Visited a specialist maker of therapy equipment that sells to clinics through medical dealers. They want a powered exoskeleton for one arm: a robot that stands behind a seated patient recovering from a stroke, is strapped to the arm, moves or assists it, and records the patient's own effort, grip included. About 100 a year.

What it must do:
- Six powered movements. Upper arm: 100° outward and 45° across from straight ahead, raised 45° to 105° from hanging, turned about its length 15° inward and 80° outward. Elbow 0° to 90°. Forearm turn and wrist bend 50° each way. Speed 45°/s at the shoulder, 60°/s from the elbow on.
- Fit adults with 260 to 330 mm from shoulder to elbow, 230 to 290 mm from elbow to wrist, upper arms to 300 mm round, and shoulders 900 to 1,100 mm above the floor.
- Serve left and right arms. Therapists change sides and sizes without tools.
- Carry a limp arm of 5 kg lying in its supports, all day. A spasm can push on either support with 200 N; the machine must stand that, and hold still when stopped.
- After a stop or a power cut nothing may drop, and one helper alone must be able to free the patient.

Limits:
- Rolls through an 800 mm doorway; 160 kg at most; indoor treatment rooms.
- 230 V socket, 800 W.
- IEC 60601-1 and IEC 80601-2-78, finger traps included.
- Dealers have one technician each and little shelf space, so few kinds of spare electronics.
- Works cost about €24,000.

The maker has machining, sheet-metal and welding shops and its own assembly hall. Its usual suppliers cover castings, mouldings, extrusions, plastic forming, printing, grinding, heat treatment, coating and circuit boards.

**Design reasoning**

**What the arm has to bear**

I set the upper arm from 250 to 340 mm, the forearm from 220 to 300 and the grip up to 90 beyond the wrist, so the longest reach is 730 mm. A limp 5 kg arm, with its middle at half that reach, asks 5 × 9.81 × 0.37 = 18 Nm of the raising joint. The links add about 36 Nm, an estimate still to be weighed. The spasm is worse: the forearm cuff sits 32 mm behind the wrist, so 200 N acts 608 mm from the shoulder and asks 122 Nm. The motors are sized for the weight and the brakes for the spasm, though J4's still falls short.

**One arm for both sides**

Two mirrored arms would double the drives and break the cost aim. A removable arm means lifting some 12 kg and unplugging its leads. Instead the whole arm turns over. The lift rises, the arm hangs straight, the swing joint J1 turns half round, and J2 raises the arm on the other side. J1 therefore travels from -230° to 50°, and J2 from -210° to 30° about level. Five index plungers on J1, J2 and J3 hold each joint to the chosen arm's own range.

**Getting the axes through the shoulder**

J1 stands above the shoulder and J2 beside it, joined by an L of beam and leg. Two lasers mark the axes on the patient. The boom holds J1 500 mm ahead of the column's axis and takes J2's moment in torsion when the arm is out to the side. An open channel would be easier to wire, but with 6 mm walls it would twist 5° under 65 Nm. A closed 80 × 50 × 6 tube gives 26,000 × 1.08 million / 424 = 66 kNm/rad, or 0.06°. Its access holes may bring that to 0.1°, to be tested. Bolts and loom go in through the roof, under a bent lid.

**Shoulder and elbow drives**

A planetary gearbox with 10 arcminutes of play would let the hand wander 2 mm at full reach, so J1, J2 and J4 use strain-wave reducers. Complete bought joints would be simpler, but cost decides for frameless motors in our own turned housings. J1 and J2 share every made drive part except their seats. J2 gives 0.6 × 160 × 0.7 = 67 Nm, rated 65. A spring in the leg, stretched by 39 mm, adds about 7 Nm at level: 39 × 8.5 N on a 22 mm crank. J4 gives 0.3 × 120 × 0.7 = 25 Nm. Spoked 7075 torque sensors carry the outputs and record effort, with a force sensor under the upper cuff and a pressure sensor in the grip.

**A ring that a stiff arm can enter**

J3 turns about the upper arm, where no shaft can go. A closed ring would have to be threaded over a clenched hand. An open one lets the arm in from the side, through a 120 mm mouth. The rail covers 260°, because the inner wheels, 36° to each side, must still lie on it at 90° of turn.

A sideways spasm with the elbow straight acts 369 mm ahead of the rail: 74 Nm. The inner and outer contacts are only about 33 mm apart in that direction, so each wheel of a pair takes some 1,100 N along its axis, and a slanting push asks more. Stock vee wheels like J5's bear 252 N. J3's wheels are therefore made, in hardened 100Cr6, on a needle cage between two thrust cages. The inner two stand in eccentric bushes for preload.

On the pinion itself, 110 mm from the arm's axis, the motor's 68 mm mount would foul the 100 mm radius carrier, so a belt leads out to it. The whole train is 28 × 26/18 × 199/21 = 383:1 and gives 0.1 × 383 × 0.72 = 27.6 Nm. Plates on both faces of the sector stand 3.5 mm over the teeth, which leaves a channel 8 mm wide, and wipers fill it where it enters the housing.

**Forearm, wrist and lengths**

J5 repeats the ring at a smaller size: 0.043 × 164 × 0.72 = 5.1 Nm. J6 is a bought 5 Nm actuator. The upper arm slides on two 16 mm rods, set by a self-locking screw and star knob; the forearm slides on two 10 mm rods with thumb screws. The grip slides along its bar. A clamping screw there would need a hex key, as the pod's nose leaves no room for a knob outside, so a knurled 38 mm ring between grip and bar clamps it by hand.

**Standing still and rolling**

Fixed outriggers would steady the machine but not pass the door. Weight low down must do it instead. The 25 mm steel base plate weighs 30 kg, centred 559 mm behind the front wheels even when these are swung back, and alone gives 165 Nm against the 152 Nm of a 200 N push down on the cuff. With the lift at its top and the arm level, a slanting push asks 200 × 1.386 = 277 Nm, and the arm's weight adds to that. Whether the whole machine's weight holds it must be worked out before release. The lift is a bought self-locking column with 300 mm of stroke. 

**Stopping, and letting the patient out**

Two stop buttons and the patient's foot switch drop both motor contactors and a separate safe line that feeds the brakes. J1 to J4 then lock. A downward spasm on top of the weight of links and arm asks about 170 Nm of J2's brake. One of 1.1 Nm would hold 1.1 × 160 = 176 Nm, a thin margin. With the usual half in hand it takes 170 × 1.5 / 160 = 1.6 Nm, so J1 and J2 share a brake of that size, 20 mm long, which makes their caps 6 mm longer than the elbow's. A maintained switch on a buffered supply opens J1's brake only: the arm swings away but can't fall, and the helper keeps both hands for the straps.

**Leads across six hinges**

Slip rings would cost more and need care. Leads run in loops instead: one round J1, then a hose clamped so that each free span crosses one hinge. Each drive has its own fused supply pair; the safe line and data pass from board to board.

**Making a hundred a year**

No injection mould pays at this volume. Most of the arm's structural pieces are milled or turned from 6061 and anodised, which asks for straight bores and pockets with round corners. Pod, sleeve and guards are sintered PA12, free in form. The cabinet's large shells are vacuum-formed ABS with 3° of draft. The chassis is welded box tube, and the cabinet's steel walls are laser-cut.

**Building and servicing**

Chassis, column and cabinet come first, while the drives are built on the bench. Then follow boom, J1, beam and leg, and J2 with the arm link. The balance spring goes in slack, and two long screws draw it up. J3's housing, elbow and forearm slide on as units. J1 to J5 use one driver board; at J1 to J4 it lies under a cap held by three screws.

**Check against the brief**

- Movements: met singly. Outward 120°, across 50°; raised 40° to 120°; turned 20° in and 90° out; elbow 0° to 100°; forearm and wrist 60° each way. With the arm raised, turned out and the elbow fully bent, the hand can reach J1's drive, so the controller must shut that corner out, with limits still to be worked out.
- Speeds: to be tested. They ask 1,200 rpm of the shoulder and elbow motors and 2,900 of J3's.
- Fit: met. Lengths as above, arms to 339 mm round, shoulders at 860 to 1,160 mm.
- Both arms without tools: met. Sizes without tools: met for upper arm, forearm and grip. Whether the grip's hand-tight ring holds a pull along the bar is to be tested.
- Limp arm of 5 kg: met on torque, J2 using about 47 of 65 Nm. J5's wheels work at an estimated 0.78 of their combined rating. All-day running is to be tested.
- Spasm of 200 N: missed in three places. J5 and J6 can be pushed round when stopped. At full forearm length it asks 54 Nm of the elbow, whose brake holds 48, so beyond a setting of about 270 mm it may slip, and sooner where the forearm's own weight adds to it. It needs a brake of at least 54 × 1.5 / 120 = 0.68 Nm, plus that weight's share, and a roomier cap that still leaves space for fingers beside J3's motor. J5's wheels reach an estimated 1.2 times their combined rating; feel them for roughness afterwards. Larger wheels, or bearings like J3's, must be worked out, and will thicken the wrist. J3's brake is to hold 0.4 Nm at the motor, where the spasm and at most 24 Nm of weight, with half in hand, ask (54 + 24) × 1.5 / 383 = 0.31 Nm; its supplier must confirm that it fits the motor's length. Whether the hand-tight thumb screws hold a push along the forearm is to be tested. The column must bear 222 Nm of tilt from the spasm besides the arm's weight, which its supplier must confirm. The sensor under the upper cuff bears the arm's weight on top, together up to 200 + 5 × 9.81 = 249 N, a quarter more than a 200 N sensor is rated for. It is therefore a 500 N one, though it reads more coarsely.
- Nothing drops: met for lift and J1 to J4 under weight, where the brakes hold 256 Nm against 47 at J2, 153 against 24 at J3 and 48 against 24 at J4. J5 and J6 have no brakes, so a limp hand can sink: missed there. Both need brakes on the safe line, sized for the spasm too; J5's longer motor must still fit its sleeve, and J6's taller actuator the pod.
- One helper frees the patient: to be tested, also with J5 and J6 locked at full turn, once they have brakes.
- Doorway: met, 746 mm over the castors' pedals when swung out. Mass: met by estimate, about 140 kg.
- Power: met in steady use. 45 V × 7 A and 24 V × 8 A make 507 W before supply losses. With all six drives at their peaks and the brakes open, 10.5 A, it is 665 W; the losses, which may then take 135 W, must be added up.
- Effort and grip recorded: met for the grip, the upper cuff, J1, J2 and J4. Missed at J3, J5 and J6, which have no torque sensors of their own. Would a rougher reading from their motor currents be enough for you? If not, each needs a torque sensor.
- Standards, finger traps and tipping on a slope included: to be tested.
- Few spares: met for the joint drivers, as one board serves five joints; J6 and the lift have their own.
- Cost: not costed; all parts and work must still be priced against the €24,000. Shared drives, one arm for both sides, the bought column and plastics without injection moulds serve it.
- Also weak: the hose beside the elbow bends to about 2.1 diameters when the elbow is fully bent. It therefore needs a highly flexible grade, with leads to match, still to be chosen and proved for that bend, or else a wider bow. It also gets a look at each service.

The model that follows still has the weak elbow brake and J5 wheels, and no brakes at J5 and J6. All these must be put right before any patient uses the machine.

design.py (build123d, millimetres) builds the pieces and their assembly, and ends with product, the parts list, where each made piece names the folder of its shop programs. Its other words: bodies: what moves as one, the first standing still; joins: how the copies of a body hold; joints: a tree, each at 0 in the pose drawn; stops: copies that meet at the end of a range; couples: gears, screws, belts and cables; springs: their two ends; cables: drawn only; order: each copy with the way it comes from, and how far; show: about six seconds of the product at work; yearly: how many are made in a year; spec: the ratings, loads, sizes and flows of such a product; drives: what moves each axis; tools: tool points with their payload; unit: two parts of one bought reducer or screw. Part 1 of 6:

FILE: design.py
"""Six-axis arm rehabilitation exoskeleton on a lifting column, set up for the left arm."""

import functools
import math
from bisect import bisect
from collections import defaultdict
from contextlib import contextmanager
from itertools import accumulate
from types import SimpleNamespace as Sizes

from build123d import *


SHOULDER_Z = 1000  # shoulder centre over the floor
COLUMN_Y = 500  # column behind the shoulder centre
LIFT_RANGE = (-140, 160)  # at its lowest the boom stays 27 over the column's rim, for fingers
SWING_FACE = 280  # output face of J1 over the shoulder centre
ELEVATION_FACE = 196  # output face of J2 beside the shoulder centre
UPPER_ARM, UPPER_ARM_RANGE = 280, (250, 340)
FOREARM, FOREARM_RANGE = 230, (220, 300)
GRIP_AT, GRIP_RANGE = 70, (60, 90)
ELBOW_BENT, WRIST_BENT = 65, 12
ROTATION_RANGE, FOREARM_TURN = 90, 60  # J3 and J5, to either side

# ---------------------------------------------------------------- threads and fits
PITCH = {2: 0.4, 2.5: 0.45, 3: 0.5, 4: 0.7, 5: 0.8, 6: 1, 8: 1.25, 10: 1.5, 12: 1.75}
CLEAR = {2: 2.4, 2.5: 2.9, 3: 3.4, 4: 4.5, 5: 5.5, 6: 6.6, 8: 9, 10: 11}
COUNTERBORE = {2: 4.3, 2.5: 5.2, 3: 6.5, 4: 8, 5: 10, 6: 11, 8: 15}
SUNK_HEAD = 2.24  # ISO 10642 head over thread diameter
GLUE_GAP, SLIP, PRESS, PIN_FIT, BEARING_FIT = 0.05, 0.04, 0.04, 0.02, 0.008
FLOAT, WAVE_SPRING = 0.3, 0.8  # room behind a floating bearing: plain, and with a wave spring
LEAD_IN = 0.5
BEARINGS = {"6902": (15, 19.2, 28, 7), "6802": (15, 17.9, 24, 5), "6901": (12, 15.8, 24, 6), "6801": (12, 14.9, 21, 5), "686": (6, 8.2, 13, 5)}  # bore, inner ring, outside, width
SEATS = {size: (d + BEARING_FIT, ring, outer - BEARING_FIT, width) for size, (d, ring, outer, width) in BEARINGS.items()}  # m5 journals, N7 bores

# ---------------------------------------------------------------- wheeled base
CASTOR_H, CASTOR_WHEEL, CASTOR_TRAIL = 96, 75, 26
PAD = Sizes(w=40, length=60, t=12)
RAIL = Sizes(w=60, h=40, wall=3, r=6)
RAIL_X, RAIL_Y = 295, (80, 1080)
CROSS_Y = (460, 960)
CASTOR_Y = (RAIL_Y[0] + 45, RAIL_Y[1] - 45)
RAIL_Z = CASTOR_H + PAD.t + RAIL.h / 2
FRAME_TOP = RAIL_Z + RAIL.h / 2
PLATE_T, PLATE_BOLT_X = 25, 90
DECK_Z = FRAME_TOP + PLATE_T
COLUMN = Sizes(outer=98, inner=86, top=1161, foot=150, foot_t=10, foot_bolts=120, head_bolts=52, way=30)
TRANSFORMER = Sizes(d=160, h=80, y=665)
EARTH_STUDS = {name: (x, 890) for name, x in (("mains", -40), ("boom", -15), ("panel", 15), ("hood", 40))}
PANEL_STUD_Z, HOOD_STUD_Z = 280, 622

# ---------------------------------------------------------------- cabinet
CABINET = Sizes(y=710, z=425, depth=640, height=550, r=60)  # its front stands clear of the side housing's sweep
HOOD = Sizes(w=256, t=1.5, inset=2, rear_end=582)
HOOD_HALF = CABINET.depth / 2 - HOOD.inset
HOOD_TOP = CABINET.z + CABINET.height / 2 - HOOD.inset
HOOD_FOOT = CABINET.z - CABINET.height / 2
INSIDE_HALF = HOOD_HALF - HOOD.t
WALL_X, WALL_T = 121, 5
WALL_BOLT_Y = (-255, -85, 85, 255)
EDGE_Z = FRAME_TOP + PLATE_T / 2
PANEL_SCREW_X = 80
TIE = 20  # square tie bars
TIE_Y = INSIDE_HALF - TIE / 2
HOOD_TIE_Z, PANEL_TIE_Z = HOOD.rear_end + TIE / 2, HOOD.rear_end - 2 - TIE / 2
TIES = [(-TIE_Y, PANEL_TIE_Z), (TIE_Y, PANEL_TIE_Z), (TIE_Y, HOOD_TIE_Z)]
SHELL = Sizes(x=129, depth=55, t=3, r=12, draft=3)
TRIM = Sizes(t=12, inset=15, w=20, screw=200)
SIDE_COVER = Sizes(depth=14.5, gap=0.5, t=2, r=8, inset=16)
SHELL_POSTS = [(a * 260, b * 210) for a in (-1, 1) for b in (-1, 1)]
COVER_POST = 25
CONSOLE = Sizes(y=732, w=230, depth=86, h=200, wall=3, r=9, lid=3, post=11.5)  # its top
CONSOLE_POSTS = [(a * (CONSOLE.w / 2 - CONSOLE.r), b * (CONSOLE.depth / 2 - CONSOLE.r)) for a in (-1, 1) for b in (-1, 1)]
BUTTON_HOLE = 22.3  # IEC 60947-5-1 mounting hole
HOOD_GROMMET = Sizes(hole=BUTTON_HOLE, bore=18, d=26, lip=23.7)  # under the console
HOOD_BUTTONS = {"Stop button": (-90, 480), "Release switch": (0, 840)}  # the console stands between them
CONSOLE_BUTTONS = {"Start button": -60, "Lift switch": 0, "Stop button": 60}
STOP_SOCKET, FOOT_SWITCH = (-90, 260), Sizes(at=(-380, -420), w=70, length=100, h=32)  # the patient's own stop
HANDLE = Sizes(w=20, h=55, t=14, seat=8)
FAN = Sizes(z=490, side=80, t=25, holes=71.5)
INLET = Sizes(x=50, z=240, w=28, h=48, holes=40)  # IEC 60320 C14 module
SOCKET = Sizes(z=240, d=24, holes=(19, 24))  # D-size panel sockets for the screen trolley
SOCKETS = {"Screen socket": -95, "USB socket": -58, "Network socket": -21}
# Electrics on the walls: side, y, z, width, height, depth
ELECTRICS = {
    "Motor supply": (1, 792, 365, 105, 218, 63),
    "Logic supply": (1, 918, 320, 97, 159, 38),
    "Shunt regulator": (1, 920, 445, 94, 60, 35),
    "Column controller": (1, 850, 540, 200, 80, 40),
    "Release supply": (1, 692, 410, 70, 130, 70),
    "Control PC": (-1, 860, 320, 200, 150, 60),
    "Safety relay": (-1, 750, 505, 45, 100, 90),
    "Contactor 1": (-1, 810, 505, 45, 80, 70),
    "Contactor 2": (-1, 865, 505, 45, 80, 70),
    "Terminal block": (-1, 940, 505, 80, 50, 40),
}
UNIT_SCREW_INSET = 12
WALL_CLIP_AT = (858, 412)  # holds the trunk

# ---------------------------------------------------------------- joint drives: z runs from the output face to the cap, y along the seat's tail
LARGE = Sizes(sensor_d=68, sensor_t=12, hub_d=42, slot=5, spoke=0, hub_pcd=30, hub_screw=5, rim_pcd=60, rim_screws=8,
              seat_d=92, recess_d=86, flange=(13, 20), tail=(70, 100), out_d=60, spline_d=64, wave_d=56, gear_d=85, gear_top=49, gear_pcd=77, gear_screw=(4, 45),
              body_d=100, collar_d=100, body_top=87, stator_d=69, gap_d=42, rotor_seat=30, stator=(60, 82), front="6902", rear="6901", shield_pcd=86, cap_d=72,
              brake=Sizes(name="Shoulder brake", d=54, pcd=47, first=0, hub=24), rise=6, lead_way=(29.6, 75), grooves=())
SMALL = Sizes(sensor_d=56, sensor_t=9, hub_d=33, slot=4, spoke=45, hub_pcd=22, hub_screw=4, rim_pcd=49, rim_screws=6,
              seat_d=84, recess_d=72, flange=(10, 15), tail=(44, 80), out_d=48, spline_d=54, wave_d=46, gear_d=70, gear_top=37, gear_pcd=63, gear_screw=(3, 35),
              body_d=70, collar_d=84, body_top=61, stator_d=50, gap_d=30, rotor_seat=20, stator=(45, 57), front="6802", rear="6801", shield_pcd=60, cap_d=60,
              brake=Sizes(name="Brake", d=36, pcd=30, first=90, hub=18), rise=0, lead_way=(21.5, 90), grooves=(46, 53))
SEAT_FOOT, REGISTER, PILOT_D, SHIELD_T = 4, 2, 10, 6
RING_GROOVE = Sizes(w=2, depth=0.6)
for drive in (LARGE, SMALL):
    drive.spoke_r = (drive.hub_d + drive.slot) / 2
    drive.seat_top = drive.gear_top - 1
    drive.shield_top = drive.body_top + SHIELD_T
    drive.deck = drive.shield_top + REGISTER
    drive.rear_top = drive.body_top + 3
    drive.wave = (drive.gear_top - 19, drive.gear_top - 3)
    drive.wave_pin = drive.gear_top - 6.5
TAIL_BOLTS = [(x, y) for x in (-22, 22) for y in (64, 88)]
TONGUE = Sizes(t=10, end=164, bolts=[(x, y) for x in (-27, 27) for y in (116, 136, 156)])  # carries J2 on the leg, above its slot
TAIL_WAY_Y, TAIL_PORT_Z = 74, 36
GAUGE = Sizes(side=4, t=0.4, relief=1, lead_z=3.2)
READ_HEAD = Sizes(y=45, w=28, holes=20)
BRAKE = Sizes(h=14, pin=4, thread=7)  # a shoulder brake is as wide as the board, which stands in threads in its back; it is longer by its drive's rise, which lifts board, magnet and cap
MOUTHS = {"power": (-9.9, 18.1), "motor": (8, 17)}  # flat sockets, 2 high, whose wires leave along the board
MOUTH_PINS = {"power": (1, -1), "motor": (-1.5, 0, 1.5)}
PLUGS = {"link in": (-1, 13.5), "link out": (-20.3, 1), "brake": (20.4, 2.5), "output": (18.6, -7), "encoder": (10, -16), "torque": (-10, -16), "extra": (-17.5, -9)}  # upright, 6.3 high when mated
BOARD = Sizes(d=50, t=1.6, pcd=43, below=20, above=10, notch=9, notch_y=17.5, notch_r=2, bridge=(8, 2.2))
HEAT_POST = Sizes(d=8, h=7.5, pad=1.5)  # leads the bridge's heat into the cap
PLUG_SLOT = (10, 4.5)  # passes the motor's plug, 7.5 x 2
CAP_WALL, CAP_TOP = 2, 2.4
CAP_H = REGISTER + BOARD.below + BOARD.t + BOARD.above + CAP_TOP
GROMMET = Sizes(hole=9, bore=7, d=12, lip=10.6, room=13, z=27.5)
BUSH_LENGTH = 10
P_CLIP = Sizes(bore=7, t=1.5, w=10, offset=10)
MAGNET_Z = 14.3  # over the deck, without the drive's rise

# ---------------------------------------------------------------- hard stops of J1 and J2, and the plungers that J3 shares
SWING_RANGE, ELEVATION_RANGE = (-230, 50), (-210, 30)  # both arms together; a lug on each seat ends them
SWING_LIMIT = -120  # a left arm's own limit, and mirrored a right arm's; index plungers set it, and one more stops J2 at -50
OVERRUN = 1  # degrees from the controller's limit to the stop
LUG = Sizes(r=47, w=7, play=0.5, top=13, blend=5.5, swing=(27, -3), elevation=(31, -13))  # half angle and tip
PLUNGER = Sizes(thread=10, length=12, pin=6, reach=6.5, stroke=7, collar=5, knob=13, knob_h=12)
EAR = Sizes(r=64, angle=38, d=20, room=26, groove=6)  # J1's plungers stand this far to each side of the tail

# ---------------------------------------------------------------- boom and shoulder link
BOOM = Sizes(w=80, tube_h=50, wall=6, r=3, skim=0.5, front=55, rear=COLUMN_Y + 48, lid=2, lid_drop=48)  # a closed tube, as it takes J2's moment in torsion
BOOM.h, BOOM.floor = BOOM.tube_h - BOOM.skim, BOOM.wall - BOOM.skim  # its underside is milled flat, for the ram and the J1 seat
BOOM_Z = SWING_FACE + LARGE.seat_top
BOOM_LID_SCREWS = [(a * (BOOM.w / 2 - 11), y) for a in (-1, 1) for y in (105, 300, 500)]
BOOM_OUTLET = Sizes(x=22, y=(118, 160), w=10, clip_y=172)
TRUNK_LOOP_Y = 300  # the trunk's loop reaches this far back, and so is still slack at J1's last stop
BOOM_LID_WAY_Y, BOOM_STUD_Y = 110, COLUMN_Y - 70
BOOM_BUSH = Sizes(hole=COLUMN.way, bore=25, d=33, room=35, length=5)  # lines the floor's hole over the column
BEAM = Sizes(w=72.8, h=36, r=4.5, nose=35, clip_z=18, clip_tilt=37)
BEAM_TOP = SWING_FACE + REGISTER
LEG = Sizes(x=160, side=80, wall=4, r=6, foot=-45, slot=(150, 196), slot_top=108, slot_r=8.5, outer_foot=38)  # the slot's top stays over 25 from the link, for fingers
LEG_IN, LEG_OUT = LEG.x - LEG.side / 2, LEG.x + LEG.side / 2
LEG_SOCKET = Sizes(w=BEAM.w + 0.2, r=4.1)  # milled, as the tube's own inside scatters by 0.7
LEG_WINDOW = Sizes(x=(-29, 19), z=(160, 224), r=6.5, lap=5, end=12, cover=2)  # in the rear wall; the spring's hanger is held through it
LEG_COVER_SCREWS = [(x + a * 2, z + b * LEG_WINDOW.end / 2) for x, a in zip(LEG_WINDOW.x, (1, -1)) for z, b in zip(LEG_WINDOW.z, (-1, 1))]
BEAM_SCREWS = [(y, BEAM_TOP - z) for y in (-24, 24) for z in (8, 28)]
LEG_CAP = Sizes(d=36, h=15, z=138, way=18, screws=27, port=6)
HOSE = 14
CLAMP = Sizes(w=38, t=12, h=24, bore=HOSE - 0.2, screws=28, seat=15)
BEAM_CLAMP, LEG_CLAMP_Z, LASER_WAY_Y = (92, 16), 124, -16
LEG_WAY = (BEAM_CLAMP[1], BEAM_TOP - BEAM.h - CLAMP.h / 2)
LASER = Sizes(d=8, length=13, holder=44, screws=32)
SPRING = Sizes(x=138, d=25, wire=4, crank=22, top=198, pin=12, bush=14, seat=8.4)  # balance spring inside the leg
HANGER = Sizes(x=18, y=20, foot=8, slot=6, pin=6, bar=(9, 23), root=6.5, screws=50, screw=100, funnel=10)  # two long screws draw it up, and so stretch the spring

# ---------------------------------------------------------------- upper arm: z runs forward from the shoulder centre, x outward, y up
LINK = Sizes(x=168, w=32, cheek=195, r=46, hub=54, front=109, plunger=(188, 63), window=(40, 92), lead=45)
ROD = Sizes(d=16, y=32, socket=18, length=154, bush=20, bush_length=46)
LEAD = Sizes(d=10, pitch=2, length=100, nut=22, nut_length=15)  # Tr10x2
SIDE = Sizes(x=(60, 288), h=94, r=16, nose=60, horn=50, horns=144, wall=8, floor=8, trough=24, step=27, depth=46, cover=7)
SIDE_Z = UPPER_ARM - 141
SIDE_SCREWS = [(x, a * (SIDE.h / 2 - 4.5)) for x in (128, 198, 268) for a in (-1, 1)]
SIDE_WAY, SENSOR_WAY, SIDE_CLIP, BELT_WINDOW = (134, 31.5), (207, 32), (191, 31), 44
SIDE_CLAMP, CLAMP_POST = (78, -20), 25  # a hose clamp stands on two posts behind the housing, low enough for J3's arch to bend on over three diameters
# The inner wheels stand much further apart than the outer ones, which gives the rail a lever against tilting
BIG_ARC = Sizes(rail=(84, 105), rail_t=8, half=130, mid=92, screw=4, dowels=(-70, 70), module=1, teeth=199, pinion=21, gear_in=85, gear_t=8,
                wheel=27, wheel_w=7, wheel_root=11.5, wheel_at=(36, 15), guard=(51, 72, 15), drop=SIDE.step - SIDE.trough)
SMALL_ARC = Sizes(rail=(57, 71), rail_t=9, half=118, mid=64, screw=3, dowels=(-57, 57), module=0.8, teeth=174, pinion=17, gear_in=60, gear_t=5,
                  wheel=19.6, wheel_w=7.9, wheel_root=7.9, bush=(12, 12), wheel_at=(55, 14), wheel_screw=5, wheel_thread=9.5, wheel_head=(10, 4.5), shoulder=(6, 10), wheel_grip=7.5, guard=(71, 46, 32), drop=0)  # size 1 vee wheels
WHEEL_PLAY, ECCENTRIC, VEE_LAND = 0.5, 0.75, 0.5  # room round a wheel; the throw of an eccentric; half the flat on a vee's edge
for arc in (BIG_ARC, SMALL_ARC):
    arc.pinion_x = arc.module * (arc.teeth + arc.pinion) / 2
    arc.wheel_r = (arc.rail[0] - arc.wheel_root - 0.03, arc.rail[1] + arc.wheel_root + 0.03)  # the inner wheels' eccentrics take up this gap, and preload the rail
# J3's rail tilts with the whole forearm, so each of its wheels runs on a hardened stud, on a needle cage K 10x13x10 between two thrust cages AXK 1024.
# One screw clamps cap, stud and housing; an inner stud stands in an eccentric bush, which is turned from behind
NEEDLES = Sizes(d=10, outer=13, w=10, thrust=24, thrust_t=2)
STUD = Sizes(spigot=9.5, spigot_length=6, socket=7, bore=6.4, cap=4, screw=(6, 60), end_play=0.08, chamfer=0.3, root=0.5)
STUD.vee = BIG_ARC.drop + 1 + BIG_ARC.gear_t + BIG_ARC.rail_t / 2  # heights over its seat
STUD.race = STUD.vee - NEEDLES.w / 2 - NEEDLES.thrust_t
STUD.top = 2 * STUD.vee - STUD.race + STUD.end_play
STUD_BUSH = Sizes(d=14, length=SIDE.trough - 0.5, flange=20, flange_t=2.5, flats=17)
BACKLASH = 0.08
# A plate on each face of J3's sector stands 3.5 over the teeth, which so lie in a channel too narrow for a finger. Where that enters the side housing,
# a wiper fills it and the rail's vees, and a brush sweeps the teeth. The ring goes in that far aside, and then slides into mesh
SHROUD = Sizes(r=104, t=1.5, play=0.5, aside=6.5, pin_hole=4.2, head_hole=8.5)
WIPER = Sizes(at=33.5, half=6, r=116, screw_r=111, screw_at=3, brush=(3, 106), seat=7)
RAIL_BACK = SIDE_Z + SIDE.step + 1 + BIG_ARC.gear_t
GEAR_Z = RAIL_BACK - SHROUD.t - BIG_ARC.gear_t
CARRIER = Sizes(r=(66, 100), t=9, mouth=120, flute=(75, 24, 62), rim_r=88.5, rim=8)  # a rim on its back holds it clear of the inner wheels' caps
CARRIER_Z = RAIL_BACK + BIG_ARC.rail_t + CARRIER.rim
CARRIER_FRONT = CARRIER_Z + CARRIER.t
FRONT_SCREWS, BACK_SCREWS, STOP_SCREWS = (-50, -25, 25, 50), (-90, 90), (-126, 126)
ROTATION_LIMIT = -20  # a left arm's own limit inward, and mirrored a right arm's
ROTATION_PIN = Sizes(d=4, length=12, out=6, groove=6.5, room=18)  # stands out of the sector's middle, and meets the index plunger that is set
BRACKET_BOLTS = [(x, y) for x in (-13, 13) for y in (74, 88)]
SADDLE = Sizes(hose=(-84, 84), end=-26, foot=66, screws=[(-32, 73), (-44, 73)])  # holds the hose on the carrier
TEE = Sizes(d=19, length=18, branch=22, branch_d=11, tab=2, screw=(22, -12))  # J4's leads leave the hose here
LOOM = Sizes(r=96, clips=(32, -32), post=25, seat_clip=(58, 31))  # J4's sleeved leads run round the carrier in clips on posts, and through one on the seat
PULLEY = Sizes(pitch=5, big=26, small=18, z=SIDE_Z + SIDE.floor + 1, w=11, hub=4, belt=9)  # HTD 5M
MOTOR_X, BELT_SLIDE = 230, (-3, 1)  # the motor slides in to take the belt, and out to tension it
ROTATION_MOTOR = Sizes(d=32, length=106, shaft=8, reach=21)
MOUNT = Sizes(d=68, h=34, nose=50, bore=45, sunk=27, floor=4, pcd=60, motor_pcd=26, pilot=20, way=135, notch=(10, 16))
CAN = Sizes(d=54, play=0.2, bore=51, length=65, deck=3, seat=8, below=8)  # its board stands on the deck, under a cap
CAN_CAP_H = REGISTER + CAN.below + BOARD.t + BOARD.above + CAP_TOP
KNOB = Sizes(d=40, h=25, shaft=8)
ENCODER = Sizes(d=30, h=34, flange=44, flange_t=4, screws=37)
CUFF_SENSOR = Sizes(x=(65, 98), w=44, t=22, base=[(92, -11), (92, 11)], top=[(73, -8), (73, 8)], dowels=[(73, -17), (73, 17)], dowel=4, dowel_depth=6)
PAD_MARGIN, GUSSET = 0.5, 3  # degrees of bare cuff at each end of its pad
UPPER_CUFF = Sizes(r=57, t=3, half=85, length=56, flange=(24, 57, 10), pad=3, strap=(0.5, 30))  # for arms to 340 round; the strap draws thinner ones into the pad

# ---------------------------------------------------------------- elbow and forearm: u runs along the forearm, n out to its little-finger side, w up
FORK = Sizes(inner=54, t=8, hub=32, end=99, stop=35, pin=6, pad=3)
FORK_SCREWS = [(56, 60), (82, 60)]
FORK_CLAMP = (91, 33)
ELBOW_FACE = FORK.inner + FORK.t - REGISTER
BRACKET = Sizes(foot=ELBOW_FACE + SEAT_FOOT, t=13, heel=(60, 32))
ELBOW_COVER = Sizes(d=60, step=13, top_d=40, h=38, pcd=53)
AXLE_NOSE = Sizes(d=8, h=2.5, seat=1.5)  # carries the magnet up into the encoder's recess
BLOCK = Sizes(u=(46, 138), n=(50, 70), half=44, ear=92, guide=52, channel=26)
FORE_ROD = Sizes(d=10, n=60, w=26, socket=7, length=139, bush=12, bush_length=12)
THUMB_U, THUMB_SCREWS = 118, {"lower thumb screw": -1, "upper thumb screw": 1}  # one on each rod
FOREARM_MOTOR = Sizes(d=22, length=88, shaft=4, flat=1.5, reach=9.5)
CARRIAGE = Sizes(u=FOREARM - 82, t=12, r=(38, 88), half=37, w=86, corner=7.5, horn_r=57, horn=66, motor_seat=8, motor_pcd=17, way=(85, 25))
PINION_GUARD = Sizes(r=(72, 91), half=23, room=6, web=80, h=14.5, edge=1, screws=[(85, -7.5), (85, 7.5)])
SMALL_GEAR_U = CARRIAGE.u + CARRIAGE.t + 1
SMALL_RAIL_U = SMALL_GEAR_U + SMALL_ARC.gear_t
WRIST_RING = Sizes(u=SMALL_RAIL_U + SMALL_ARC.rail_t, t=8, r=(44, 71), stops=(-100, 100), pin=5, screws=(-75, -38, 0, 38, 75), sunk=5.5)
WRIST_PLATE = Sizes(u=WRIST_RING.u + WRIST_RING.t, n=73, t=10, w=76, bolts=20, stop=30)
WRIST_DRIVE = Sizes(d=50, h=28, sunk=5, nose=32, pcd=42, out=26, out_pcd=18)
HAND_BAR = Sizes(n=62, t=9, w=34, length=104)
GRIP = Sizes(core=24, d=32, foot=8.5, length=110, key=9)  # a second screw's head runs in the bar's slot, and keeps the grip from turning
GRIP_RING = Sizes(d=38, h=8, thread=5.5, pitch=1.5)  # turned by hand on the core's threaded end, it clamps the bar against the head of the grip's screw
FORE_CUFF = Sizes(r=39, t=4, half=90, length=30, flange=(0, 56, 5), pad=4, strap=(9.5, 20), screws=(51, (-65, -20, 20, 65)))
SLEEVE = Sizes(u=(45, CARRIAGE.u + CARRIAGE.t), r=91, t=2.5, half=47, corner=10, foot=54, screws=(61, 69))  # rides on the carriage, so the pod overlaps it at every length
POD_RIM, POD_WALL, POD_SEAM = 76, 2.5, Sizes(u=127, w=1, depth=0.6)  # the seam marks off the collar at the pod's open end
POD_ROWS = [(112, 55, 107), (135, 56, 115), (170, 57, 119), (215, 57, 119), (243, 54, 117), (266, 45, 111), (288, 45, 111)]  # u, half height, n of the crown
POD_DOME = [(0.4, 0.85), (0.7, 0.66), (0.9, 0.42), (1, 0.15)]  # the nose: share of its length, share of its section
POD_SCREWS = [(u, a * w) for u, w in ((191, 30), (234, 32)) for a in (-1, 1)]
POD_BOARD = (166, 108)
POD_EYE = Sizes(u=(158, 166), n=83, w=64.5, d=18, way=(133, 88), way_d=GROMMET.hole)  # holds the hose's end
POD_FLOOR = Sizes(u=(113, 198), r=92.5, t=1.8, walls=(10, 2), play=0.3, top=100, half=26, screws=13, collar=13, ways=(19, 99))

UP, DOWN, EAST, WEST, NORTH, SOUTH = (0, 0, 1), (0, 0, -1), (1, 0, 0), (-1, 0, 0), (0, 1, 0), (0, -1, 0)
STANDING = (Align.CENTER, Align.CENTER, Align.MIN)
HANGING = (Align.CENTER, Align.CENTER, Align.MAX)
CUT = Mode.SUBTRACT


# ================================================================ features
def polar(r, angle):
    return r * math.cos(math.radians(angle)), r * math.sin(math.radians(angle))


def circle_of(pcd, count, start=0):
    return [polar(pcd / 2, start + 360 * k / count) for k in range(count)]


def square_of(side):
    return [(a * side / 2, b * side / 2) for a in (-1, 1) for b in (-1, 1)]


def at_z(spots, z):
    return [(x, y, z) for x, y in spots]


def disc(d, z0, z1, at=(0, 0), mode=Mode.ADD):
    with Locations((*at, z0)):
        Cylinder(d / 2, z1 - z0, align=STANDING, mode=mode)


def recess(d, z0, z1, at=(0, 0)):
    disc(d, z0, z1, at, CUT)


def slab(x0, x1, y0, y1, z0, z1, r=0, mode=Mode.ADD):
    """A block, or a pocket, with round upright corners."""
    with BuildSketch(Plane.XY.offset(z0)) as outline:
        with Locations(((x0 + x1) / 2, (y0 + y1) / 2)):
            RectangleRounded(x1 - x0, y1 - y0, r) if r else Rectangle(x1 - x0, y1 - y0)
    extrude(outline.sketch, z1 - z0, mode=mode)


def post(w, depth, z0, z1, r=0, mode=Mode.ADD):
    slab(-w / 2, w / 2, -depth / 2, depth / 2, z0, z1, r, mode)


def flatted(d, flat, z0, z1, mode=Mode.ADD):
    """A round with one flat, at that distance from its axis."""
    with BuildSketch(Plane.XY.offset(z0)) as outline:
        Circle(d / 2)
        with Locations((flat, 0)):
            Rectangle(d, d, align=(Align.MIN, Align.CENTER), mode=CUT)
    extrude(outline.sketch, z1 - z0, mode=mode)


def hexagon(across, z0, z1, mode=Mode.ADD):
    with BuildSketch(Plane.XY.offset(z0)) as outline:
        RegularPolygon(across / 2, 6, major_radius=False)
    extrude(outline.sketch, z1 - z0, mode=mode)


def bore(spots, out, d, depth, mode=CUT):
    """Holes that begin at the spots, in a face that looks toward out."""
    with Locations(*[Plane(spot, z_dir=out) for spot in spots]):
        Cylinder(d / 2, depth, align=HANGING, mode=mode)


def tapped(spots, out, d, depth):
    """Blind threads, with the tap drill running on past them."""
    bore(spots, out, d, depth)
    bore(spots, out, round(d - PITCH[d], 1), depth + 2 * PITCH[d])


def counterbored(spots, out, d, depth, sunk):
    bore(spots, out, CLEAR[d], depth)
    bore(spots, out, COUNTERBORE[d], sunk)


def countersunk(spots, out, d, depth):
    bore(spots, out, CLEAR[d], depth)
    with Locations(*[Plane(spot, z_dir=out) for spot in spots]):
        Cone(CLEAR[d] / 2, SUNK_HEAD * d / 2, (SUNK_HEAD * d - CLEAR[d]) / 2, align=HANGING, mode=CUT)


def ease(part, *rims, size=LEAD_IN):
    """Chamfers the round edges given as (diameter, z)."""
    chamfer([e for e in part.edges().filter_by(GeomType.CIRCLE) for d, z in rims if abs(2 * e.radius - d) < 1e-3 and abs(e.arc_center.Z - z) < 1e-3 and e.is_closed], size)


def wedge(half, mode=Mode.INTERSECT):
    """Keeps what lies within half degrees to each side of the x axis."""
    Polygon((0, 0), *[polar(400, half * k / 3) for k in range(-3, 4)], align=None, mode=mode)


def sector(r0, r1, half, z0, z1, mode=Mode.ADD):
    with BuildSketch(Plane.XY.offset(z0)) as outline:
        Circle(r1)
        Circle(r0, mode=CUT)
        wedge(half)
    extrude(outline.sketch, z1 - z0, mode=mode)


def arc_slot(r, a0, a1, width, z0, z1, mode=CUT, plane=Plane.XY):
    with BuildSketch(plane.offset(z0)) as outline:
        with BuildLine(mode=Mode.PRIVATE):
            path = CenterArc((0, 0), r, a0, a1 - a0)
        SlotArc(path, width)
    extrude(outline.sketch, z1 - z0, plane.z_dir, mode=mode)


def slot(start, end, width, z0, z1, plane=Plane.XY):
    with BuildSketch(plane.offset(z0)) as outline:
        SlotCenterPoint((Vector(start) + Vector(end)) / 2, end, width)
    extrude(outline.sketch, z1 - z0, mode=CUT)


def subtends(length, r):
    return math.degrees(length / r)


def spun(points, mode=Mode.ADD, angle=360):
    """Turns an outline of (radius, z) about the z axis, evenly to both sides of x."""
    with BuildSketch(Plane.XZ.rotated((0, 0, -angle / 2 if angle < 360 else 0))) as outline:
        Polygon(*points, align=None)
    revolve(outline.sketch.faces(), Axis.Z, angle, mode=mode)


def teeth(module, count, z):
    """The face of a 20 degree involute wheel, with a tooth on the x axis."""
    pitch = module * count / 2
    base, root, tip = pitch * math.cos(math.radians(20)), pitch - 1.25 * module, pitch + module
    involute = lambda r: math.tan(a := math.acos(min(base / r, 1))) - a
    half = lambda r: math.degrees((math.pi * module / 2 - BACKLASH) / (2 * pitch) + involute(pitch) - involute(r))
    low, edges = max(root, base), []
    for k in range(count):
        spot = lambda r, side, n=k: (*polar(r, 360 * n / count + side * half(r)), z)
        for side in (-1, 1):
            edges.append(Edge.make_three_point_arc(spot(low, side), spot(pitch, side), spot(tip, side)))
            if root < low:
                edges.append(Edge.make_line(spot(root, side), spot(low, side)))
        edges += [Edge.make_line(spot(tip, -1), spot(tip, 1)), Edge.make_line(spot(root, 1), spot(root, -1, k + 1))]
    return Face(Wire(edges))


def half_section(x, half, rim, crown, fullness=2.6):
    """A full half oval across x, standing on the line z = rim."""
    turns = [k * math.pi / 400 for k in range(401)]
    fine = [Vector(x, half * math.copysign(abs(math.cos(t)) ** (2 / fullness), math.cos(t)), rim + (crown - rim) * (math.sin(t) ** (2 / fullness) if 0 < k < 400 else 0)) for k, t in enumerate(turns)]
    run = [0, *accumulate((b - a).length for a, b in zip(fine, fine[1:]))]
    spots = [(bisect(run, s := run[-1] * k / 12) - 1, s) for k in range(1, 12)]
    points = [fine[0], *(fine[i] + (fine[i + 1] - fine[i]) * ((s - run[i]) / (run[i + 1] - run[i])) for i, s in spots), fine[-1]]
    ways = [Vector(0, -0.03, way).normalized() * (run[-1] / 12) for way in (1, -1)]
    return Wire([Edge.make_spline(points, ways, parameters=list(range(13)), scale=False), Edge.make_line(points[-1], points[0])])


def evenly(rows, count=24):
    """Rows at even steps, on curves that pass through the given ones without overshooting."""
    steps = [math.hypot(b[0] - a[0], max(abs(v - u) for u, v in zip(a[1:], b[1:]))) for a, b in zip(rows, rows[1:])]
    rates = [[(v - u) / h for u, v in zip(a, b)] for a, b, h in zip(rows, rows[1:], steps)]
    slopes = [rates[0], *([2 * p * q / (p + q) if p * q > 0 else 0 for p, q in zip(a, b)] for a, b in zip(rates, rates[1:])), rates[-1]]
    for i in range(count):
        s, k = i * sum(steps) / (count - 1), 0
        while k < len(steps) - 1 and s > steps[k]:
            s, k = s - steps[k], k + 1
        t, h = s / steps[k], steps[k]
        yield [(1 + 2 * t) * (1 - t) ** 2 * a + t * (1 - t) ** 2 * h * p + t * t * (3 - 2 * t) * b + t * t * (t - 1) * h * q for a, b, p, q in zip(rows[k], rows[k + 1], slopes[k], slopes[k + 1])]


@functools.cache
def pod_body(wall=0.0):
    """The pod's outer form, or with a wall the room inside it, which runs past the open end and the rim."""
    *rows, (tip, half, crown) = [(u, h - wall * (1.2 if u > FOREARM else 1), c - wall * 1.1) for u, h, c in POD_ROWS]
    rows[0] = (rows[0][0] - bool(wall), *rows[0][1:])
    start, depth = rows[-1][0], tip - wall - rows[-1][0]
    rows += [(start + depth * t, half * f, POD_RIM + (crown - POD_RIM) * f) for t, f in POD_DOME]
    return Solid.make_loft([half_section(u, h, POD_RIM - wall / 5, c) for u, h, c in evenly(rows)])


# ================================================================ base and cabinet
def box_tube(w, h, wall, r, length):
    post(w, h, -length / 2, length / 2, r)
    post(w - 2 * wall, h - 2 * wall, -length / 2, length / 2, max(r - wall, 0), CUT)


def make_side_rail():
    with BuildPart() as part:
        box_tube(RAIL.w, RAIL.h, RAIL.wall, RAIL.r, RAIL_Y[1] - RAIL_Y[0])
        bore([(0, -RAIL.h / 2, a * (CASTOR_Y[1] - CASTOR_Y[0]) / 2) for a in (-1, 1)], SOUTH, 16, RAIL.wall)  # room for the castor stems
    return part.part


def make_cross_rail():
    with BuildPart() as part:
        box_tube(RAIL.w, RAIL.h, RAIL.wall, RAIL.r, 2 * RAIL_X - RAIL.w)
        bore([(0, RAIL.h / 2, a * PLATE_BOLT_X) for a in (-1, 1)], NORTH, CLEAR[8], RAIL.wall)
        bore([(0, -RAIL.h / 2, a * PLATE_BOLT_X) for a in (-1, 1)], SOUTH, 18, RAIL.wall)  # the bolts go in through these
    return part.part


def make_castor_pad():
    with BuildPart() as part:
        post(PAD.w, PAD.length, 0, PAD.t, 5)
        recess(12, 0, PAD.t)  # M12 castor stem
    return part.part


def make_base_plate():
    with BuildPart() as part:
        post(2 * WALL_X, 2 * INSIDE_HALF, 0, PLATE_T)
        column = [(x, y + COLUMN_Y) for x, y in square_of(COLUMN.foot_bolts)]
        rails = [(a * PLATE_BOLT_X, y) for a in (-1, 1) for y in CROSS_Y]
        bore([(x, y - CABINET.y, PLATE_T) for x, y in (*column, *rails, (0, TRANSFORMER.y))], UP, 8, PLATE_T)
        tapped([(x, y - CABINET.y, PLATE_T) for x, y in EARTH_STUDS.values()], UP, 5, 12)
        for a in (-1, 1):
            tapped([(a * WALL_X, y, PLATE_T / 2) for y in WALL_BOLT_Y], (a, 0, 0), 6, 14)
            tapped([(b * PANEL_SCREW_X, a * INSIDE_HALF, PLATE_T / 2) for b in (-1, 1)], (0, a, 0), 5, 12)
    return part.part


def unit_screws(name):
    _, y, z, _, h, _ = ELECTRICS[name]
    return [(y, z + a * (h / 2 - UNIT_SCREW_INSET)) for a in (-1, 1)]


def make_cabinet_wall():
    """Both walls carry the holes of all electrics, so that one piece serves either side."""
    top = HOOD_TOP - HOOD.t - 0.5
    with BuildPart() as part:
        with BuildSketch() as outline:
            with Locations((0, (top + FRAME_TOP) / 2)):
                Rectangle(2 * INSIDE_HALF - 1, top - FRAME_TOP)
            fillet(outline.vertices().group_by(Axis.Y)[-1], CABINET.r - 4)
            with Locations((-150, 440)):
                RectangleRounded(170, 300, 20, mode=CUT)  # service window
        extrude(amount=WALL_T)
        bore(at_z([*[(y, EDGE_Z) for y in WALL_BOLT_Y], *TIES], WALL_T), UP, CLEAR[6], WALL_T)
        bore([(y - CABINET.y, z, WALL_T) for name in ELECTRICS for y, z in unit_screws(name)], UP, CLEAR[4], WALL_T)
        bore([(y, z + CABINET.z, WALL_T) for y, z in SHELL_POSTS], UP, 5, WALL_T)
        recess(4, 0, WALL_T, (WALL_CLIP_AT[0] - CABINET.y, WALL_CLIP_AT[1]))
    return part.part


def make_tie_bar():
    with BuildPart() as part:
        post(TIE, TIE, -WALL_X, WALL_X)
        for a in (-1, 1):
            tapped([(0, 0, a * WALL_X)], (0, 0, a), 6, 14)
        bore([(TIE / 2, 0, a * PANEL_SCREW_X) for a in (-1, 1)], EAST, 5, TIE)
    return part.part


def make_hood():
    with BuildPart() as part:
        with BuildSketch(Plane.YZ):
            for inset, mode in ((0, Mode.ADD), (HOOD.t, CUT)):
                RectangleRounded(2 * (HOOD_HALF - inset), 2 * (HOOD_TOP - inset), CABINET.r - HOOD.inset - inset, mode=mode)
            Polygon((-400, HOOD_FOOT), (0, HOOD_FOOT), (0, HOOD.rear_end), (400, HOOD.rear_end), (400, 800), (-400, 800), align=None, mode=Mode.INTERSECT)
        extrude(amount=HOOD.w / 2, both=True)
        opening = COLUMN.outer / 2 + 2
        slab(-opening, opening, COLUMN_Y - CABINET.y - opening, COLUMN_Y - CABINET.y + opening, HOOD_TOP - HOOD.t, HOOD_TOP, 12, CUT)
        bore([(x, y - CABINET.y, HOOD_TOP) for x, y in (*HOOD_BUTTONS.values(), (0, CONSOLE.y))], UP, BUTTON_HOLE, HOOD.t)
        bore([(STOP_SOCKET[0], -HOOD_HALF, STOP_SOCKET[1])], SOUTH, BUTTON_HOLE, HOOD.t)
        bore([(x, y + CONSOLE.y - CABINET.y, HOOD_TOP) for x, y in CONSOLE_POSTS], UP, CLEAR[5], HOOD.t)
        for way, z in ((-1, EDGE_Z), (1, HOOD_TIE_Z)):
            bore([(a * PANEL_SCREW_X, way * HOOD_HALF, z) for a in (-1, 1)], (0, way, 0), CLEAR[5], HOOD.t)
        bore([(0, HOOD_HALF, HOOD_STUD_Z)], NORTH, 5, HOOD.t)  # earth stud
    return part.part


INLET_SCREWS = [(INLET.x + a * INLET.holes / 2, INLET.z) for a in (-1, 1)]
SOCKET_HOLES = [(a * SOCKET.holes[0] / 2, -a * SOCKET.holes[1] / 2) for a in (-1, 1)]
SOCKET_SCREWS = [(x + dx, SOCKET.z + dz) for x in SOCKETS.values() for dx, dz in SOCKET_HOLES]
FAN_SCREWS = [(x, FAN.z + z) for x, z in square_of(FAN.holes)]


def make_rear_panel():
    with BuildPart() as part:
        with BuildSketch():
            with Locations((0, HOOD_FOOT)):
                RectangleRounded(HOOD.w, HOOD.rear_end - 1 - HOOD_FOOT, 2, align=(Align.CENTER, Align.MIN))
            for k in range(-4, 5):  # fan outlet
                with Locations((0, FAN.z + 8 * k)):
                    SlotOverall(2 * math.sqrt(37**2 - (8 * k) ** 2), 4.5, mode=CUT)
            with Locations((0, 340)), GridLocations(90, 9, 2, 6):  # air inlet
                SlotOverall(70, 4.5, mode=CUT)
            with Locations((INLET.x, INLET.z)):
                RectangleRounded(INLET.w + 0.5, INLET.h + 0.5, 2, mode=CUT)
        extrude(amount=HOOD.t)
        bore([(x, SOCKET.z, HOOD.t) for x in SOCKETS.values()], UP, SOCKET.d, HOOD.t)
        bore([(a * PANEL_SCREW_X, z, HOOD.t) for a in (-1, 1) for z in (EDGE_Z, PANEL_TIE_Z)], UP, CLEAR[5], HOOD.t)
        bore(at_z(FAN_SCREWS, HOOD.t), UP, CLEAR[4], HOOD.t)
        bore(at_z(INLET_SCREWS + SOCKET_SCREWS, HOOD.t), UP, CLEAR[3], HOOD.t)
        recess(5, 0, HOOD.t, (0, PANEL_STUD_Z))  # earth stud
    return part.part


def cabinet_outline(inset, z=0):
    with BuildSketch(Plane.XY.offset(z)) as outline:
        Rectangle(CABINET.depth - 2 * inset, CABINET.height - 2 * inset)
        fillet(outline.vertices(), CABINET.r - inset)
    return outline.sketch


def pan(inset, depth, edge, foot=0):
    """A drafted pan with the cabinet's outline and a round edge."""
    lean = math.tan(math.radians(SHELL.draft))
    with BuildPart() as part:
        extrude(cabinet_outline(inset + lean * foot, foot), depth - foot, taper=SHELL.draft)
        fillet(part.faces().sort_by(Axis.Z)[-1].edges(), edge)
    return part.part


def formed_pan(inset, size):
    with BuildPart() as part:
        add(pan(inset, size.depth, size.r))
        add(pan(inset + size.t, size.depth - size.t, size.r - size.t), mode=CUT)
        bore(at_z(SHELL_POSTS, size.depth), UP, CLEAR[5], size.t)
    return part.part


def make_side_shell():
    return formed_pan(0, SHELL)


def make_side_cover():
    return formed_pan(SIDE_COVER.inset, SIDE_COVER)


TRIM_SCREWS = {(a, 0, 0): (a * (CABINET.depth / 2 - TRIM.inset), TRIM.screw, TRIM.t / 2) for a in (-1, 1)}  # the rear one


def make_trim():
    with BuildPart() as part:
        extrude(cabinet_outline(TRIM.inset), TRIM.t)
        extrude(cabinet_outline(TRIM.inset + TRIM.w), TRIM.t, mode=CUT)
        for out, spot in TRIM_SCREWS.items():
            tapped([spot], out, 4, 12)
    return part.part


def make_console():
    with BuildPart() as part:
        box_tube(CONSOLE.w, CONSOLE.depth, CONSOLE.wall, CONSOLE.r, CONSOLE.h)
    return part.part


def make_console_lid():
    with BuildPart() as part:
        post(CONSOLE.w, CONSOLE.depth, 0, CONSOLE.lid, CONSOLE.r)
        bore(at_z(CONSOLE_POSTS, CONSOLE.lid), UP, CLEAR[5], CONSOLE.lid)
        bore([(x, 0, CONSOLE.lid) for x in CONSOLE_BUTTONS.values()], UP, BUTTON_HOLE, CONSOLE.lid)
    return part.part


def make_console_post():
    with BuildPart() as part:
        disc(CONSOLE.post, 0, CONSOLE.h)
        tapped([(0, 0, 0)], DOWN, 5, 12)
        tapped([(0, 0, CONSOLE.h)], UP, 5, 12)
    return part.part


# ================================================================ joint drives
def gear_screws(s):
    return circle_of(s.gear_pcd, 6)


def rim_screws(s):
    return circle_of(s.rim_pcd, s.rim_screws, 180 / s.rim_screws)


def shield_screws(s):
    return circle_of(s.shield_pcd, 4, 45)


def brake_screws(s):
    return circle_of(s.brake.pcd, 3, s.brake.first)


BOARD_SCREWS = circle_of(BOARD.pcd, 3, 30)


def drive_seat(s):
    """The ring that holds a reducer, with a tail to bolt it on."""
    with BuildSketch(Plane.XY.offset(SEAT_FOOT)) as outline:
        Circle(s.seat_d / 2)
        Rectangle(*s.tail, align=(Align.CENTER, Align.MIN))
        fillet(outline.vertices().filter_by(lambda v: 1 < v.Y < s.tail[1] - 1), 12)
    extrude(outline.sketch, s.seat_top - SEAT_FOOT)
    recess(s.gear_d, s.flange[1], s.seat_top)
    recess(s.out_d + 4, *s.flange)
    bore(at_z(gear_screws(s), s.flange[1]), UP, CLEAR[s.gear_screw[0]], s.flange[1] - s.flange[0])


def shoulder_seat(lug):
    """With a lug opposite its tail, which runs in a groove of the driven link."""
    s, (half, tip) = LARGE, lug
    with BuildSketch(Plane.XY.offset(SEAT_FOOT)) as root:
        with BuildLine(mode=Mode.PRIVATE):
            path = CenterArc((0, 0), LUG.r, 270 - half, 2 * half)
        SlotArc(path, LUG.w)
        Circle(s.seat_d / 2)
        fillet(root.vertices().filter_by(lambda v: v.Y < -1 and math.hypot(v.X, v.Y) < s.seat_d / 2 + 0.01), LUG.blend)
    extrude(root.sketch, LUG.top - SEAT_FOOT)
    arc_slot(LUG.r, 270 - half, 270 + half, LUG.w, tip, SEAT_FOOT, Mode.ADD)
    drive_seat(s)
    with BuildSketch(Plane.XY.offset(SEAT_FOOT)) as pocket:  # for the sensor, the read head and their leads
        Circle(s.recess_d / 2)
        Rectangle(READ_HEAD.w + 4, TAIL_WAY_Y + 8, align=(Align.CENTER, Align.MIN))
        fillet(pocket.vertices().group_by(Axis.Y)[-1], 6)
    extrude(pocket.sketch, s.flange[0] - SEAT_FOOT, mode=CUT)
    tapped([(a * READ_HEAD.holes / 2, READ_HEAD.y + 4, s.flange[0]) for a in (-1, 1)], DOWN, 3, 7)
    recess(10, s.flange[0], s.seat_top, (0, TAIL_WAY_Y))


EARS = {"left arm stop": polar(EAR.r, 90 + EAR.angle), "right arm stop": polar(EAR.r, 90 - EAR.angle)}
EAR_TOP = SEAT_FOOT + PLUNGER.length


def make_swing_seat():
    s = LARGE
    with BuildPart() as part:
        with BuildSketch(Plane.XY.offset(SEAT_FOOT)) as ears:
            Rectangle(*s.tail, align=(Align.CENTER, Align.MIN))
            with Locations(*EARS.values()):
                Circle(EAR.d / 2)
            fillet(ears.vertices().filter_by(lambda v: 1 < v.Y < s.tail[1] - 1 and abs(v.X) < s.tail[0] / 2 + 0.01), LUG.blend)
        extrude(amount=PLUNGER.length)
        shoulder_seat(LUG.swing)
        for spot in EARS.values():
            recess(EAR.room, EAR_TOP, s.seat_top, spot)
            recess(PLUNGER.thread, SEAT_FOOT, EAR_TOP, spot)  # M10 x 1
        bore(at_z(TAIL_BOLTS, s.seat_top), UP, 6, s.seat_top - SEAT_FOOT)
        ease(part, (s.gear_d, s.seat_top))
    return part.part


LEG_CAP_SCREWS = [(0, LEG_CAP.z + a * LEG_CAP.screws / 2) for a in (-1, 1)]


def make_elevation_seat():
    s, face = LARGE, SEAT_FOOT + TONGUE.t
    with BuildPart() as part:
        shoulder_seat(LUG.elevation)
        slab(-s.tail[0] / 2, s.tail[0] / 2, s.tail[1] - 12, TONGUE.end, SEAT_FOOT, face, 6)
        bore(at_z(TONGUE.bolts, face), UP, 6, TONGUE.t)
        bore(at_z(LEG_CAP_SCREWS, face), UP, 3, TONGUE.t)
        recess(LEG_CAP.way, SEAT_FOOT, face, (0, LEG_CAP.z))
        bore([(0, s.tail[1], TAIL_PORT_Z)], NORTH, 12, 10)  # M12 x 1.5 cable entry
        bore([(0, s.tail[1], TAIL_PORT_Z)], NORTH, 10.5, 14)
        bore([(0, s.tail[1], TAIL_PORT_Z)], NORTH, 8.5, s.tail[1] - TAIL_WAY_Y)
        ease(part, (s.gear_d, s.seat_top))
    return part.part


def make_elbow_seat():
    s = SMALL
    with BuildPart() as part:
        drive_seat(s)
        recess(s.recess_d, SEAT_FOOT, s.flange[0])
        tapped([(x, s.tail[1], y - ELBOW_FACE) for x, y in BRACKET_BOLTS], NORTH, 5, 13.5)
        tapped([(-s.tail[0] / 2, *LOOM.seat_clip)], WEST, 4, 10)
        recess(6.5, SEAT_FOOT, s.seat_top, (0, 52))  # cable way
        slab(-4.5, 4.5, s.recess_d / 2 - 6, 57, SEAT_FOOT, s.flange[0], 4.4, CUT)
        ease(part, (s.gear_d, s.seat_top))
    return part.part


def gauge_spots(s):
    return circle_of(2 * s.spoke_r, 4, s.spoke)

def torque_sensor(s):
    """A hub and a rim, joined by four spokes; their gauges lie in the relief underneath."""
    with BuildPart() as part:
        disc(s.sensor_d, 0, s.sensor_t - 1)
        disc(s.hub_d - 1, s.sensor_t - 1, s.sensor_t)
        recess(s.hub_d + 2 * s.slot + 1, 0, GAUGE.relief)
        for k in range(4):
            arc_slot(s.spoke_r, s.spoke + 90 * k + 14, s.spoke + 90 * k + 76, s.slot, 0, s.sensor_t)
        recess(PILOT_D, 0, s.sensor_t)
        counterbored(at_z(circle_of(s.hub_pcd, 6), GAUGE.relief), DOWN, s.hub_screw, s.sensor_t, s.hub_screw)
        bore(at_z(rim_screws(s), s.sensor_t), UP, 4, s.sensor_t)
        if s is SMALL:  # its lead leaves through the rim
            bore([(-s.sensor_d / 2, 0, GAUGE.lead_z)], WEST, 2.5, s.sensor_d / 2 - s.spoke_r)
        ease(part, (PILOT_D, s.sensor_t))
    return part.part


def motor_housing(s):
    _, inner, outer, width = SEATS[s.front]
    with BuildPart() as part:
        disc(s.body_d, s.gear_top, s.body_top)
        disc(s.collar_d, s.gear_top, s.gear_top + 4)
        disc(s.spline_d - SLIP, s.gear_top - REGISTER, s.gear_top)
        recess(inner + 3, s.gear_top - REGISTER, s.gear_top)
        recess(outer, s.gear_top, s.gear_top + width + 1)
        recess(s.stator_d - 4, s.gear_top + width + 1, s.stator[0])
        recess(s.stator_d + GLUE_GAP, s.stator[0], s.body_top)
        for z in s.grooves:
            r, floor = s.body_d / 2, s.body_d / 2 - RING_GROOVE.depth
            spun([(floor, z), (r, z), (r, z + RING_GROOVE.w), (floor, z + RING_GROOVE.w)], CUT)
        ease(part, (s.spline_d - SLIP, s.gear_top - REGISTER), (outer, s.gear_top + width + 1), (s.stator_d + GLUE_GAP, s.body_top), (s.collar_d, s.gear_top), (s.body_d, s.body_top))
        tapped(at_z(gear_screws(s), s.gear_top), DOWN, s.gear_screw[0], 10)
        tapped(at_z(shield_screws(s), s.body_top), UP, 3, 8)
    return part.part


def plug_slot(z0, z1, r, angle=90, width=PLUG_SLOT[1]):
    middle, reach = Vector(polar(r, angle)), Vector(polar((PLUG_SLOT[0] - width) / 2, angle - 90))
    slot(middle - reach, middle + reach, width, z0, z1)


def end_shield(s):
    _, inner, outer, _ = BEARINGS[s.rear]
    outer += BEARING_FIT  # H6: the rear bearing floats
    spigot, deck_d = s.body_top - 3, s.cap_d - 2 * CAP_WALL - 0.2
    with BuildPart() as part:
        disc(s.stator_d, spigot, s.body_top)
        disc(s.body_d, s.body_top, s.shield_top)
        disc(deck_d, s.shield_top, s.deck)
        recess(outer, spigot, s.rear_top + WAVE_SPRING)
        recess(inner + 3, s.rear_top, s.deck)
        ease(part, (s.stator_d, spigot), (outer, spigot), (deck_d, s.deck), (s.body_d, s.shield_top), (s.body_d, s.body_top))
        counterbored(at_z(shield_screws(s), s.deck), UP, 3, s.deck - s.body_top, REGISTER + 3.2)
        bore(at_z(brake_screws(s) + BOARD_SCREWS * (s is SMALL), s.deck), UP, 3, s.deck - spigot)
        plug_slot(spigot, s.deck, *s.lead_way)  # the motor's leads pass here
    return part.part


def rotor_shaft(s):
    """Of austenitic steel, which neither shorts the magnet in its end nor leads the brake's field to it."""
    (front, front_ring, _, front_w), (rear, rear_ring, _, rear_w) = SEATS[s.front], SEATS[s.rear]
    end = s.deck + s.rise + MAGNET_Z + 2.5
    with BuildPart() as part:
        disc(12 - 0.02, *s.wave)
        disc(front, s.wave[1], s.gear_top + front_w)
        disc(int(front_ring), s.gear_top + front_w, s.stator[0] - 1)
        disc(s.rotor_seat + 3, s.stator[0] - 1, s.stator[0] + 1)
        disc(s.rotor_seat - GLUE_GAP, s.stator[0] + 1, s.stator[1] - 1)
        disc(int(rear_ring), s.stator[1] - 1, s.rear_top - rear_w)
        disc(rear, s.rear_top - rear_w, s.deck + 1)
        disc(8 - 0.02, s.deck + 1, end)
        ease(part, (12 - 0.02, s.wave[0]), (front, s.wave[1]), (s.rotor_seat - GLUE_GAP, s.stator[1] - 1), (rear, s.deck + 1))
        ease(part, (8 - 0.02, end), size=0.3)
        recess(6 + GLUE_GAP, s.deck + s.rise + MAGNET_Z, end)
        bore([(10, 0, s.wave_pin)], EAST, 3, 20)
        bore([(10, 0, s.deck + BRAKE.pin)], EAST, 2, 20)
    return part.part


def drive_cap(s):
    top = CAP_H + s.rise
    with BuildPart() as part:
        disc(s.cap_d, 0, top)
        recess(s.cap_d - 2 * CAP_WALL, 0, top - CAP_TOP)
        ease(part, (s.cap_d, top), size=1.5)
        ease(part, (s.cap_d - 2 * CAP_WALL, 0))
        bore(at_z(BOARD_SCREWS + [BOARD.bridge] * (s is LARGE), top), UP, CLEAR[3], CAP_TOP)
        bore([(0, s.cap_d / 2, GROMMET.z + s.rise)], NORTH, GROMMET.hole, 5)
    return part.part


def make_shoulder_torque_sensor():
    return torque_sensor(LARGE)


def make_elbow_torque_sensor():
    return torque_sensor(SMALL)


def make_shoulder_motor_housing():
    return motor_housing(LARGE)


def make_elbow_motor_housing():
    return motor_housing(SMALL)


def make_shoulder_end_shield():
    return end_shield(LARGE)


def make_elbow_end_shield():
    return end_shield(SMALL)


def make_shoulder_rotor_shaft():
    return rotor_shaft(LARGE)


def make_elbow_rotor_shaft():
    return rotor_shaft(SMALL)


def make_shoulder_cap():
    return drive_cap(LARGE)


def make_elbow_cap():
    return drive_cap(SMALL)


def make_heat_post():
    with BuildPart() as part:
        disc(HEAT_POST.d, -HEAT_POST.h, 0)
        tapped([(0, 0, 0)], UP, 3, 4.5)
    return part.part


def make_driver_board():
    with BuildPart() as part:
        disc(BOARD.d, 0, BOARD.t)
        slab(-BOARD.notch / 2, BOARD.notch / 2, BOARD.notch_y, BOARD.d, 0, BOARD.t, BOARD.notch_r, CUT)  # the leads come up here
        bore(at_z(BOARD_SCREWS, BOARD.t), UP, 3.2, BOARD.t)
    return part.part


# ================================================================ boom and shoulder link
RAM_BOLTS = [(x, y + COLUMN_Y) for x, y in square_of(COLUMN.head_bolts)]


def make_boom():
    with BuildPart() as part:
        with BuildSketch(Plane.XZ.offset(-BOOM.rear)), Locations((0, BOOM.tube_h / 2 - BOOM.skim)):
            RectangleRounded(BOOM.w, BOOM.tube_h, BOOM.r)
            Rectangle(BOOM.w - 2 * BOOM.wall, BOOM.tube_h - 2 * BOOM.wall, mode=CUT)
        extrude(amount=BOOM.rear - BOOM.front)
        split(bisect_by=Plane.XY)
        bore(at_z(TAIL_BOLTS, 0), DOWN, CLEAR[6], BOOM.floor)
        bore(at_z(RAM_BOLTS, 0), DOWN, CLEAR[8], BOOM.floor)
        for y, d in ((TAIL_WAY_Y, 10), (COLUMN_Y, COLUMN.way)):  # cable ways
            recess(d, 0, BOOM.floor, (0, y))
        out = BOOM_OUTLET
        slab(out.x - out.w / 2, out.x + out.w / 2, *out.y, 0, BOOM.floor, out.w / 2 - 0.5, CUT)  # the trunk dives through here
        recess(4, 0, BOOM.floor, (out.x - P_CLIP.offset, out.clip_y))
        recess(5, 0, BOOM.floor, (0, BOOM_STUD_Y))  # earth stud
        # The bolts, the earth lug and the loom go in through the roof, and J1's leads leave by it
        for spots, d in ((TAIL_BOLTS, COUNTERBORE[6]), (RAM_BOLTS, COUNTERBORE[8]), ([(0, BOOM_STUD_Y + 6), (0, COLUMN_Y)], BOOM_BUSH.room), ([(0, BOOM_LID_WAY_Y)], GROMMET.room)):
            bore(at_z(spots, BOOM.h), UP, d, BOOM.wall)
        bore(at_z(BOOM_LID_SCREWS, BOOM.h), UP, 3, BOOM.wall)
    return part.part
